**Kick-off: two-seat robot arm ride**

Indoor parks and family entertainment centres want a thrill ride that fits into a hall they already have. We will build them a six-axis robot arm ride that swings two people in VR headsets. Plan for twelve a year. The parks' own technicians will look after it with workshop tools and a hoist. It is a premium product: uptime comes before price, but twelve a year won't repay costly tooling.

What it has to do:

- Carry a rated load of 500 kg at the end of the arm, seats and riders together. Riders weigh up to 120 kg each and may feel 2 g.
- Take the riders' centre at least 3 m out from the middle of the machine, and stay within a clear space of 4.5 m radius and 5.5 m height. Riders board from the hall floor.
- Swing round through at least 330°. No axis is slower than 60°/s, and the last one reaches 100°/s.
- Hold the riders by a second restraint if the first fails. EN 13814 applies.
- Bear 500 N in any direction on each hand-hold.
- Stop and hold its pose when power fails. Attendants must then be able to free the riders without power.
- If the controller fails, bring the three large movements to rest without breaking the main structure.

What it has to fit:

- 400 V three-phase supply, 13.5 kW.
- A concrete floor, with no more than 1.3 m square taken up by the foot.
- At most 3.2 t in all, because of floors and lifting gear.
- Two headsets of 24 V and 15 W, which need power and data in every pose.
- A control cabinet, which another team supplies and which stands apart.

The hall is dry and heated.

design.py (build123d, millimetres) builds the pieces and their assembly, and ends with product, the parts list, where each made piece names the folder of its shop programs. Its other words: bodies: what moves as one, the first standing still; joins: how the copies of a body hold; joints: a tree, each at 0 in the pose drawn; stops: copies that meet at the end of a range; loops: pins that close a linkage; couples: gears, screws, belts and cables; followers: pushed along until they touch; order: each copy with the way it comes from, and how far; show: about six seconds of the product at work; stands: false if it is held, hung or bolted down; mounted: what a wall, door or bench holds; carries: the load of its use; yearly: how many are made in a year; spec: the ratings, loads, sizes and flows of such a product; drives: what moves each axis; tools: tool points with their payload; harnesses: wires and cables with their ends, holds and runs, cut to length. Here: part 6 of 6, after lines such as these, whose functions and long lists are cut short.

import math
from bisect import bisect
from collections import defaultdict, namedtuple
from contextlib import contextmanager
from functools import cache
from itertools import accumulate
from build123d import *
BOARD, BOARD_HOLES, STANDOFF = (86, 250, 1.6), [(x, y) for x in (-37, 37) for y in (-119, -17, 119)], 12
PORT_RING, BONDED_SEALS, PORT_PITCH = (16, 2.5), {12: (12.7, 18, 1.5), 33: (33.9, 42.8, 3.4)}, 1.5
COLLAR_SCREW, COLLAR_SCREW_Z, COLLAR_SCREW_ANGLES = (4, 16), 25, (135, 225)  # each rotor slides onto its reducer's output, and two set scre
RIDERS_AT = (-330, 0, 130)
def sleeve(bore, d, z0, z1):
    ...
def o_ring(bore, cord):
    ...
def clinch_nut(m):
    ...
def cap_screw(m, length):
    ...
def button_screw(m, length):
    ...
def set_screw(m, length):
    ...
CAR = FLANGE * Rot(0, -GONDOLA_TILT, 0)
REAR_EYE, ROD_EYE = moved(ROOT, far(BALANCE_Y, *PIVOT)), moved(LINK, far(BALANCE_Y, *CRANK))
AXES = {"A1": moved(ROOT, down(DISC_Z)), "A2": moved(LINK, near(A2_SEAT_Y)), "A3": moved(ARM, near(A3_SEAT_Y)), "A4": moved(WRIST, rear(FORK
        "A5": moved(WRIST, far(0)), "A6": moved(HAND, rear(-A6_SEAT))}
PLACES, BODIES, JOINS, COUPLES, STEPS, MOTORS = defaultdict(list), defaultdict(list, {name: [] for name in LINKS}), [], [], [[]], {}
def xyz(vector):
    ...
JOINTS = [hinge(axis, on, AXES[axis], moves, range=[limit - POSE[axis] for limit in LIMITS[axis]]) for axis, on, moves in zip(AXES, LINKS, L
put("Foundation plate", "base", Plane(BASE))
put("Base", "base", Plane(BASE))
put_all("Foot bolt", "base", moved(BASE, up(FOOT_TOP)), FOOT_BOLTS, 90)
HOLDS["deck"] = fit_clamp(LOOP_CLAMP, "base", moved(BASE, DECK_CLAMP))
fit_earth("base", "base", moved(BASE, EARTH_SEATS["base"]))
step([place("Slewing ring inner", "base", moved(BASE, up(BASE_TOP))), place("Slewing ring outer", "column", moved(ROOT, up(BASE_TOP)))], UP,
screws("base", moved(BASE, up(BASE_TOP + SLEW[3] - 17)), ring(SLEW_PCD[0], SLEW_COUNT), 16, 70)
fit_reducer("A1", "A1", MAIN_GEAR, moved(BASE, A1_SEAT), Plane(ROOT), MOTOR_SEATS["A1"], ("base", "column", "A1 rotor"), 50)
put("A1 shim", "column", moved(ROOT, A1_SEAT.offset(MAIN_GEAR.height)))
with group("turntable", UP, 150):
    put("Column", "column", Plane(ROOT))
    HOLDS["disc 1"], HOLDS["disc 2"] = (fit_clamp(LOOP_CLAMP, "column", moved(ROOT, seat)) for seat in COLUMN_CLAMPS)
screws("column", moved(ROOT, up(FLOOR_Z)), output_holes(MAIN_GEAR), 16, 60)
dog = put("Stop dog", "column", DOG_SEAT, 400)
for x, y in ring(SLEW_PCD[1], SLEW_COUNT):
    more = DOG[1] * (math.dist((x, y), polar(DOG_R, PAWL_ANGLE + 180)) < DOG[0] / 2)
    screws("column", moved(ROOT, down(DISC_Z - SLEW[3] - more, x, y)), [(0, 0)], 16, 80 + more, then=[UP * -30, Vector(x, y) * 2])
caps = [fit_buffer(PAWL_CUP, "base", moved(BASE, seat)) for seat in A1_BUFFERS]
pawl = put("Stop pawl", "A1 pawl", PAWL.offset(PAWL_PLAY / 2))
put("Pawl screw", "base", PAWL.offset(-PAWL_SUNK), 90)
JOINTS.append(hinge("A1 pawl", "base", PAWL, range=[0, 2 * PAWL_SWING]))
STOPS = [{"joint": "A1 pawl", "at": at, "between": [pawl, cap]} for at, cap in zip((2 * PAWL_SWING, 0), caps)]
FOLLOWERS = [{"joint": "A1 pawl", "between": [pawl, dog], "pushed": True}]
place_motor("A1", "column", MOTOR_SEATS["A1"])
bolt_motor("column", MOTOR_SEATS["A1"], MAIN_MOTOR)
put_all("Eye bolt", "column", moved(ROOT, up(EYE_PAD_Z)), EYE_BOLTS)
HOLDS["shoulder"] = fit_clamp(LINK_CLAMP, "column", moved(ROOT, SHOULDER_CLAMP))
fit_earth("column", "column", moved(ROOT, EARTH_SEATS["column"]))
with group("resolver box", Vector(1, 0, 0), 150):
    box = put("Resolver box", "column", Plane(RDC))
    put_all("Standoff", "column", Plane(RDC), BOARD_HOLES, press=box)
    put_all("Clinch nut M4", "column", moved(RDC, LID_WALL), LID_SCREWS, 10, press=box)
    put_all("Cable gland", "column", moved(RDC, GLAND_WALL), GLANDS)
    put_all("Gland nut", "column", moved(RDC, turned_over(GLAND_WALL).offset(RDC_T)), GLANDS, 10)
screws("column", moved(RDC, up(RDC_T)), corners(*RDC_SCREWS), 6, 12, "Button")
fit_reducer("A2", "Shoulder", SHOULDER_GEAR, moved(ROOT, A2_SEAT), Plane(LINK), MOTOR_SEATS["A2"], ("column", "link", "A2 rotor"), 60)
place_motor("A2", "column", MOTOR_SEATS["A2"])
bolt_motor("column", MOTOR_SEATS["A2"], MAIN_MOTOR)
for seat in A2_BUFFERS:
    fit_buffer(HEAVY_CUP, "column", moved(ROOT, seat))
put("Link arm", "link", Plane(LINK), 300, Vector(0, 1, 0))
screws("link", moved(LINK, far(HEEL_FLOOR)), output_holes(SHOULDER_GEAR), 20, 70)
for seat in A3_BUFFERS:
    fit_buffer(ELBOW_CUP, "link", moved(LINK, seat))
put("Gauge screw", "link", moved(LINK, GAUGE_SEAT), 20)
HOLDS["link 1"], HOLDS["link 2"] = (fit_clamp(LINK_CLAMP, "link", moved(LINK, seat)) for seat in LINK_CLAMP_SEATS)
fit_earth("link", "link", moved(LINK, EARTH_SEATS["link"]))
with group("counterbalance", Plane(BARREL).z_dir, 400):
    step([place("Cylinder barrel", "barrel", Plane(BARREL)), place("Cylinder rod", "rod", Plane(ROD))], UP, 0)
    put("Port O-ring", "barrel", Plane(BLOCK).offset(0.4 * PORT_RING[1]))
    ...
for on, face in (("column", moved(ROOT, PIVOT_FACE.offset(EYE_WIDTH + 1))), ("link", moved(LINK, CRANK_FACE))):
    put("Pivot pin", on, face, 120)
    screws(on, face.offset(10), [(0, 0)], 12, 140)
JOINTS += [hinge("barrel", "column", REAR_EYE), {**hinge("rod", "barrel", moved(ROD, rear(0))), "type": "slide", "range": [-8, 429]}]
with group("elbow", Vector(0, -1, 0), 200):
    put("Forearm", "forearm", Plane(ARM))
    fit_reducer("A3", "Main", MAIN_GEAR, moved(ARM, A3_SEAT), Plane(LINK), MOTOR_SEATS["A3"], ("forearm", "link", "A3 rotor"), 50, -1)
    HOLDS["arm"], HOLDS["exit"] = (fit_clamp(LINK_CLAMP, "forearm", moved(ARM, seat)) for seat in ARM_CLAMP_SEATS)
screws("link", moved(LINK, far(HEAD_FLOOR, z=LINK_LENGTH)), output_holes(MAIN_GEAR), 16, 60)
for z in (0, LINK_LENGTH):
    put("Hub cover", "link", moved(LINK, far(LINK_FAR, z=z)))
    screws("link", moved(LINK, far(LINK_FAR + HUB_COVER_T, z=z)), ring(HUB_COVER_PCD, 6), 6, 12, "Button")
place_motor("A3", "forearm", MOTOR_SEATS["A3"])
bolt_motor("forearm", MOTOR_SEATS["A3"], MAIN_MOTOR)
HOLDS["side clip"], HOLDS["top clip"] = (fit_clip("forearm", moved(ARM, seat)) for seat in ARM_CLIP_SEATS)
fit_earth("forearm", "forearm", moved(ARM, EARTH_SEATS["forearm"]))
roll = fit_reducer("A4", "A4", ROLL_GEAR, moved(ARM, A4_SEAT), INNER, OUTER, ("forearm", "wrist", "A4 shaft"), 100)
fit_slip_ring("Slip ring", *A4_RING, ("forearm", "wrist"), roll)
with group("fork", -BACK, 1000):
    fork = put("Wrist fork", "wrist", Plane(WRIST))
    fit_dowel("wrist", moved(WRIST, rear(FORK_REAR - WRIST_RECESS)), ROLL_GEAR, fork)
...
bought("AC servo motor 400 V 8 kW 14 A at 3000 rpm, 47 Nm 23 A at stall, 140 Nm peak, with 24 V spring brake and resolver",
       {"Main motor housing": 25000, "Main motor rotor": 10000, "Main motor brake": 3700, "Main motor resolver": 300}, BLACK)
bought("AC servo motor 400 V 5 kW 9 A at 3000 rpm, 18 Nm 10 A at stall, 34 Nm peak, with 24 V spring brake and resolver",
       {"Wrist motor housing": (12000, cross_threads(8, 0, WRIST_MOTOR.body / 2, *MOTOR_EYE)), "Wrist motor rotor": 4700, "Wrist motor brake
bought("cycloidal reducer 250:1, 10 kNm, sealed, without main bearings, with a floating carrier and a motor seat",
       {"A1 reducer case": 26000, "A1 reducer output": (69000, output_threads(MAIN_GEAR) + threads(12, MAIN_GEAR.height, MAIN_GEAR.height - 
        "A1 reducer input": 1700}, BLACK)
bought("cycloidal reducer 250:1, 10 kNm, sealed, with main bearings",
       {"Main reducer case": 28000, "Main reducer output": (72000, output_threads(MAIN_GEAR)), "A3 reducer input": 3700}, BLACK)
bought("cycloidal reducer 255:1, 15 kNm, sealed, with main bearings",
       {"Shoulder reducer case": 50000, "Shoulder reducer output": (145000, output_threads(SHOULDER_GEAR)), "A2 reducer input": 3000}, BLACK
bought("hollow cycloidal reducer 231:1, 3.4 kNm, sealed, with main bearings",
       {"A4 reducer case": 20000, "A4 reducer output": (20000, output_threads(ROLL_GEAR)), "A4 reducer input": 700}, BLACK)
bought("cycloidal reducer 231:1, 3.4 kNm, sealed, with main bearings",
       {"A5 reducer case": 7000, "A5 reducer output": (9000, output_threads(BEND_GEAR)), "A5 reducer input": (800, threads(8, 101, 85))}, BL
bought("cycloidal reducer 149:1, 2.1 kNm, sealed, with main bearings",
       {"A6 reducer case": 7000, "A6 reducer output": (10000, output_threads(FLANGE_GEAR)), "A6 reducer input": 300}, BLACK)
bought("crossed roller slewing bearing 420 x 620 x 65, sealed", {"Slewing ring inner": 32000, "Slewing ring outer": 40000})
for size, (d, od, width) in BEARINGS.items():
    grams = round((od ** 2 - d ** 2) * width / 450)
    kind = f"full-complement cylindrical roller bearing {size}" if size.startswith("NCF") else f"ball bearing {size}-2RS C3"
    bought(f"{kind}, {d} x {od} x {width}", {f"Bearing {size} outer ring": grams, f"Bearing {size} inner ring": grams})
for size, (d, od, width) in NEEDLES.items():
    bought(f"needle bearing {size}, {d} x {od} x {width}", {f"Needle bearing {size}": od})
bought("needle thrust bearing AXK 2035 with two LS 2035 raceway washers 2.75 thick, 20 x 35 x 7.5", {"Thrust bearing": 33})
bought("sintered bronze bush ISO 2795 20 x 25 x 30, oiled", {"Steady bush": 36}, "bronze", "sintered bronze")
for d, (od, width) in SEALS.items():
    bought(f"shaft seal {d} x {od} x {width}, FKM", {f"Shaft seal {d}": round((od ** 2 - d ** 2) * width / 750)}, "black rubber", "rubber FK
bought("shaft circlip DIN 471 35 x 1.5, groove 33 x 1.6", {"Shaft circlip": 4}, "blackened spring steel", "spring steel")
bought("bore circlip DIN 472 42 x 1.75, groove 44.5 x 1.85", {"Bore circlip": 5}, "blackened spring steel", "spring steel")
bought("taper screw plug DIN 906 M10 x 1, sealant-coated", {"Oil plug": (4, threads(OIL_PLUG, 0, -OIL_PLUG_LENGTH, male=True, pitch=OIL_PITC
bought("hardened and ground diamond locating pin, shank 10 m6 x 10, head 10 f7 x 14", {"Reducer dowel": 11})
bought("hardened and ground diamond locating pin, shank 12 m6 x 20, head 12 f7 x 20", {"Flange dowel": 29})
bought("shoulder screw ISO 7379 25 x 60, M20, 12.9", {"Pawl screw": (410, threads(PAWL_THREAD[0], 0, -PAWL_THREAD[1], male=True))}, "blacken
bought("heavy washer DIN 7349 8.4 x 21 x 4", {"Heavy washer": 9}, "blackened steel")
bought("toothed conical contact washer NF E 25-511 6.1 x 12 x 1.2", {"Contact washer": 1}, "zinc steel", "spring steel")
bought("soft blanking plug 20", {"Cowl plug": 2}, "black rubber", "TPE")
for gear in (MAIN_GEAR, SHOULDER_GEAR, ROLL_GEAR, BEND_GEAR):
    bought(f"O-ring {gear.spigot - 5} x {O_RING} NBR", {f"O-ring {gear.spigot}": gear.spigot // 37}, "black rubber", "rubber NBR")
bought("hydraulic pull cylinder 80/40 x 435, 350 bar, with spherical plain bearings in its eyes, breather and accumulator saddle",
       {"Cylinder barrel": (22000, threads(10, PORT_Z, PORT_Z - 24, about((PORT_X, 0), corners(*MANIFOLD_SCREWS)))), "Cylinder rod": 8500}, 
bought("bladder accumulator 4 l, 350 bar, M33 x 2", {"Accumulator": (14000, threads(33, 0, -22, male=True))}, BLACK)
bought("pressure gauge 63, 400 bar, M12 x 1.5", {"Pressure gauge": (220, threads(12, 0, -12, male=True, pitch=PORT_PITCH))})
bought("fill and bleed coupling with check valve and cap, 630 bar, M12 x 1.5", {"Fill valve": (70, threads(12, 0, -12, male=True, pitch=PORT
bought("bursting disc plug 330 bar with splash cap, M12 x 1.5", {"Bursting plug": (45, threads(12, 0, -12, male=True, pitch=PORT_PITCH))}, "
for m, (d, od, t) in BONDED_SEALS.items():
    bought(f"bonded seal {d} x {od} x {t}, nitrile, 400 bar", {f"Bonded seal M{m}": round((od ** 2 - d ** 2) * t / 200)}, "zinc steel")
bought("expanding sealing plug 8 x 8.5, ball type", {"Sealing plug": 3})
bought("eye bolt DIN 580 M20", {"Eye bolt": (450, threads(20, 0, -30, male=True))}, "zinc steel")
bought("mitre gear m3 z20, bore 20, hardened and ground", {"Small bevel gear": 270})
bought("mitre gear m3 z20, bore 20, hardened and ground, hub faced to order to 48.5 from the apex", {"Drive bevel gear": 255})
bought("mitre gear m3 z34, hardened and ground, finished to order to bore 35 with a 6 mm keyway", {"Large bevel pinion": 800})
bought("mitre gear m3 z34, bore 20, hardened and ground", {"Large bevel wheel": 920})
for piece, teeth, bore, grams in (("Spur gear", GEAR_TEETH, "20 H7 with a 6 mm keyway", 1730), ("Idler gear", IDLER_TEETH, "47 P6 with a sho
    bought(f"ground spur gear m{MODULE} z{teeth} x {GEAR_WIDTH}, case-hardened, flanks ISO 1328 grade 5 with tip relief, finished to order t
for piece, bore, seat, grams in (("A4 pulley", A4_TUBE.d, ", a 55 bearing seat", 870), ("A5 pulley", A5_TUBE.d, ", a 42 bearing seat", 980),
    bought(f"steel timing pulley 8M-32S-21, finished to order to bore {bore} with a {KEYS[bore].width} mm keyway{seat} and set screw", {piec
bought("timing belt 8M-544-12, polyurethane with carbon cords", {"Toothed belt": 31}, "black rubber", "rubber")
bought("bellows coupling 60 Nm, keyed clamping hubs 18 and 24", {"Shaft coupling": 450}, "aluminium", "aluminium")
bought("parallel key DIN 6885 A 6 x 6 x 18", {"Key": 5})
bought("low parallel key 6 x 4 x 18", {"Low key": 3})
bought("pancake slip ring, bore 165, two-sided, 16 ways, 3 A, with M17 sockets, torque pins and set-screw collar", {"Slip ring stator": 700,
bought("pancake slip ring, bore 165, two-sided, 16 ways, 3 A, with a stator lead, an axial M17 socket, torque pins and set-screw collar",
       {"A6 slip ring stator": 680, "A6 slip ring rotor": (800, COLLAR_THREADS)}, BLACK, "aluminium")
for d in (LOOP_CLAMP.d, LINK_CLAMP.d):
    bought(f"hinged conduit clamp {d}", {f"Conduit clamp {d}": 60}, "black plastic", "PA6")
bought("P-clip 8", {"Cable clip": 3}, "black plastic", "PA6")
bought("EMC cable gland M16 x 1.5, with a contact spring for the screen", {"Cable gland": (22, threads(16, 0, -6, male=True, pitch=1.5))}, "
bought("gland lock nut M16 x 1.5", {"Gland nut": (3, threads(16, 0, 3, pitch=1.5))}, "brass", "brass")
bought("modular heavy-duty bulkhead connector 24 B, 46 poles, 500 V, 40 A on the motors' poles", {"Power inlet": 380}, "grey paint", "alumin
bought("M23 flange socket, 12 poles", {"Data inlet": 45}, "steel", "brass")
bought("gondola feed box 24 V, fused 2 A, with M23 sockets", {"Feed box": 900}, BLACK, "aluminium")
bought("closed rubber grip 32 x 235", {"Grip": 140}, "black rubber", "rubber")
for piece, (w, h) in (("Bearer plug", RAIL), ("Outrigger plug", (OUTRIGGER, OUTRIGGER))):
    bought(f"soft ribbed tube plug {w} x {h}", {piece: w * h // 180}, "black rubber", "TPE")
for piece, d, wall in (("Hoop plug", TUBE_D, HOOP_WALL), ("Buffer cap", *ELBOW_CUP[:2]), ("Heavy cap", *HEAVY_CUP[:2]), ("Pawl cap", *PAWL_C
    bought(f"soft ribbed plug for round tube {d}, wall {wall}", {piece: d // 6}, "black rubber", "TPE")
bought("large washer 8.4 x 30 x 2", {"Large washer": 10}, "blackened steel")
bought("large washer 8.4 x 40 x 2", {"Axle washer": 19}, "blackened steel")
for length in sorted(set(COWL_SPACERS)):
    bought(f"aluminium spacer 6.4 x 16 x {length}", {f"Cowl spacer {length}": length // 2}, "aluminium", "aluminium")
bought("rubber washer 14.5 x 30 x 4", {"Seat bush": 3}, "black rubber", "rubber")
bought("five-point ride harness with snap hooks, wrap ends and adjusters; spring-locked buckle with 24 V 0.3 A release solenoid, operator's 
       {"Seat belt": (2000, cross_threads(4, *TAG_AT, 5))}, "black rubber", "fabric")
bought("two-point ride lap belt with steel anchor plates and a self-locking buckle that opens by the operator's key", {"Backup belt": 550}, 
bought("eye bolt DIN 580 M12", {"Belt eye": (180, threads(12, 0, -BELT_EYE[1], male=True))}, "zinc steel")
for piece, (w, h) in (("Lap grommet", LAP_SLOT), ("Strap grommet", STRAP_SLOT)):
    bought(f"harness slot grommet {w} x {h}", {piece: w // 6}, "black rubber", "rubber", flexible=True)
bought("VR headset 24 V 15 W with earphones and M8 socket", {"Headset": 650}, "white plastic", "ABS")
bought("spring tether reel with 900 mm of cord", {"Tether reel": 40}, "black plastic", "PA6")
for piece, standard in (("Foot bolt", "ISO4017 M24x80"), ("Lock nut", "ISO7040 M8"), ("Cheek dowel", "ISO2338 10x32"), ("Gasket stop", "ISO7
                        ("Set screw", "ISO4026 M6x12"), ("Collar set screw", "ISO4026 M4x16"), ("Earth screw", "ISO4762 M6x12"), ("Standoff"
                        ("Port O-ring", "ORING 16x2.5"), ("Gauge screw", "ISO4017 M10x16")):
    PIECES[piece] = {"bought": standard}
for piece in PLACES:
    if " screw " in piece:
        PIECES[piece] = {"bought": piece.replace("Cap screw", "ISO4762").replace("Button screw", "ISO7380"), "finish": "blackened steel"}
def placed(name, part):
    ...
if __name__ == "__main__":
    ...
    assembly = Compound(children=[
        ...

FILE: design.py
        *placed("Set screw", set_screw(6, 12)),  # Set screw
        *placed("Collar set screw", set_screw(*COLLAR_SCREW)),  # Collar set screw
        *placed("Earth screw", cap_screw(6, 12)),  # Earth screw

        *placed("Standoff", sleeve(3, 4.2, 0, STANDOFF)),  # Standoff
        *placed("Clinch nut M4", clinch_nut(4)),  # Clinch nut M4
        *placed("Clinch nut M6", clinch_nut(6)),  # Clinch nut M6
        *placed("Port O-ring", o_ring(*PORT_RING)),  # Port O-ring
        *placed("Button screw M4x6", button_screw(4, 6)),  # Button screw M4x6
        *placed("Button screw M6x12", button_screw(6, 12)),  # Button screw M6x12
        *placed("Button screw M6x16", button_screw(6, 16)),  # Button screw M6x16
        *placed("Button screw M6x20", button_screw(6, 20)),  # Button screw M6x20
        *placed("Button screw M6x35", button_screw(6, 35)),  # Button screw M6x35
        *placed("Button screw M6x50", button_screw(6, 50)),  # Button screw M6x50
        *placed("Button screw M8x16", button_screw(8, 16)),  # Button screw M8x16
        *placed("Button screw M8x20", button_screw(8, 20)),  # Button screw M8x20
        *placed("Button screw M8x35", button_screw(8, 35)),  # Button screw M8x35
        *placed("Button screw M8x45", button_screw(8, 45)),  # Button screw M8x45
        *placed("Button screw M8x60", button_screw(8, 60)),  # Button screw M8x60
        *placed("Cap screw M3x6", cap_screw(3, 6)),  # Cap screw M3x6
        *placed("Cap screw M4x8", cap_screw(4, 8)),  # Cap screw M4x8
        *placed("Cap screw M4x10", cap_screw(4, 10)),  # Cap screw M4x10
        *placed("Cap screw M5x12", cap_screw(5, 12)),  # Cap screw M5x12
        *placed("Cap screw M6x16", cap_screw(6, 16)),  # Cap screw M6x16
        *placed("Cap screw M6x20", cap_screw(6, 20)),  # Cap screw M6x20
        *placed("Cap screw M6x25", cap_screw(6, 25)),  # Cap screw M6x25
        *placed("Cap screw M6x35", cap_screw(6, 35)),  # Cap screw M6x35
        *placed("Cap screw M8x35", cap_screw(8, 35)),  # Cap screw M8x35
        *placed("Cap screw M8x40", cap_screw(8, 40)),  # Cap screw M8x40
        *placed("Cap screw M10x25", cap_screw(10, 25)),  # Cap screw M10x25
        *placed("Cap screw M10x35", cap_screw(10, 35)),  # Cap screw M10x35
        *placed("Cap screw M10x100", cap_screw(10, 100)),  # Cap screw M10x100
        *placed("Cap screw M10x130", cap_screw(10, 130)),  # Cap screw M10x130
        *placed("Cap screw M12x30", cap_screw(12, 30)),  # Cap screw M12x30
        *placed("Cap screw M12x35", cap_screw(12, 35)),  # Cap screw M12x35
        *placed("Cap screw M12x40", cap_screw(12, 40)),  # Cap screw M12x40
        *placed("Cap screw M12x45", cap_screw(12, 45)),  # Cap screw M12x45
        *placed("Cap screw M12x50", cap_screw(12, 50)),  # Cap screw M12x50
        *placed("Cap screw M12x140", cap_screw(12, 140)),  # Cap screw M12x140
        *placed("Cap screw M16x60", cap_screw(16, 60)),  # Cap screw M16x60
        *placed("Cap screw M16x70", cap_screw(16, 70)),  # Cap screw M16x70
        *placed("Cap screw M16x80", cap_screw(16, 80)),  # Cap screw M16x80
        *placed("Cap screw M16x110", cap_screw(16, 110)),  # Cap screw M16x110
        *placed("Cap screw M20x70", cap_screw(20, 70)),  # Cap screw M20x70
    ])

# The ranges are the controller's, with buffers behind those of A1, A2, A3 and A5; the zones of a separate safety controller, monitored on two channels, keep the gondola off the arm and the floor.
RATINGS = {"A1": (10000, 17500, 69), "A2": (10400, 30000, 69), "A3": (10000, 17500, 69), "A4": (3400, 6000, 77), "A5": (3400, 6000, 76), "A6": (2100, 4000, 120)}
COUPLED = {"A5": {"with": "A4"}, "A6": {"with": "A4"}}  # the A6 motor turns with A5 as well
product = {
    "name": "Robot arm ride", "yearly": 12, "pieces": PIECES, "bodies": dict(BODIES), "joins": JOINS, "joints": JOINTS, "couples": COUPLES, "stops": STOPS, "followers": FOLLOWERS,
    "loops": [{"between": ["rod", "link"], "at": xyz(ROD_EYE.origin), "axis": [0, 1, 0]}],
    "drives": [{"joint": axis, "by": MOTORS[axis], "rated": rated, "peak": peak, "speed": speed, "brake": True, **COUPLED.get(axis, {})}
               for axis, (rated, peak, speed) in RATINGS.items()],
    "tools": [{"on": "Tool flange-1", "at": spot(CAR, *RIDERS_AT), "payload_kg": 400}],
    "harnesses": HARNESSES, "order": STEPS[0], "stands": False, "mounted": ["Foundation plate-1"],  # on eight bonded M20 anchors, which belong to the floor
    "carries": [{"on": [f"Seat shell-{k}"], "newtons": 1200} for k in (1, 2)],
    "show": [{"move": {"A1": -25, "A2": 33, "A3": -12, "A4": -40, "A5": -12, "A6": 55}, "seconds": 1.2},
             {"move": {"A1": 45, "A2": 5, "A3": -75, "A4": -75, "A5": -80, "A6": 110}, "seconds": 1.6},
             {"move": {"A1": -40, "A2": -15, "A3": -125, "A4": 10, "A5": -125, "A6": 10}, "seconds": 1.8},
             {"move": {axis: 0 for axis in AXES}, "seconds": 2}],
    "spec": {"grams": 2780000, "volts": 400, "watts": 13500}}  # the arm's 2350 kg, with the gondola and the foundation plate as estimated
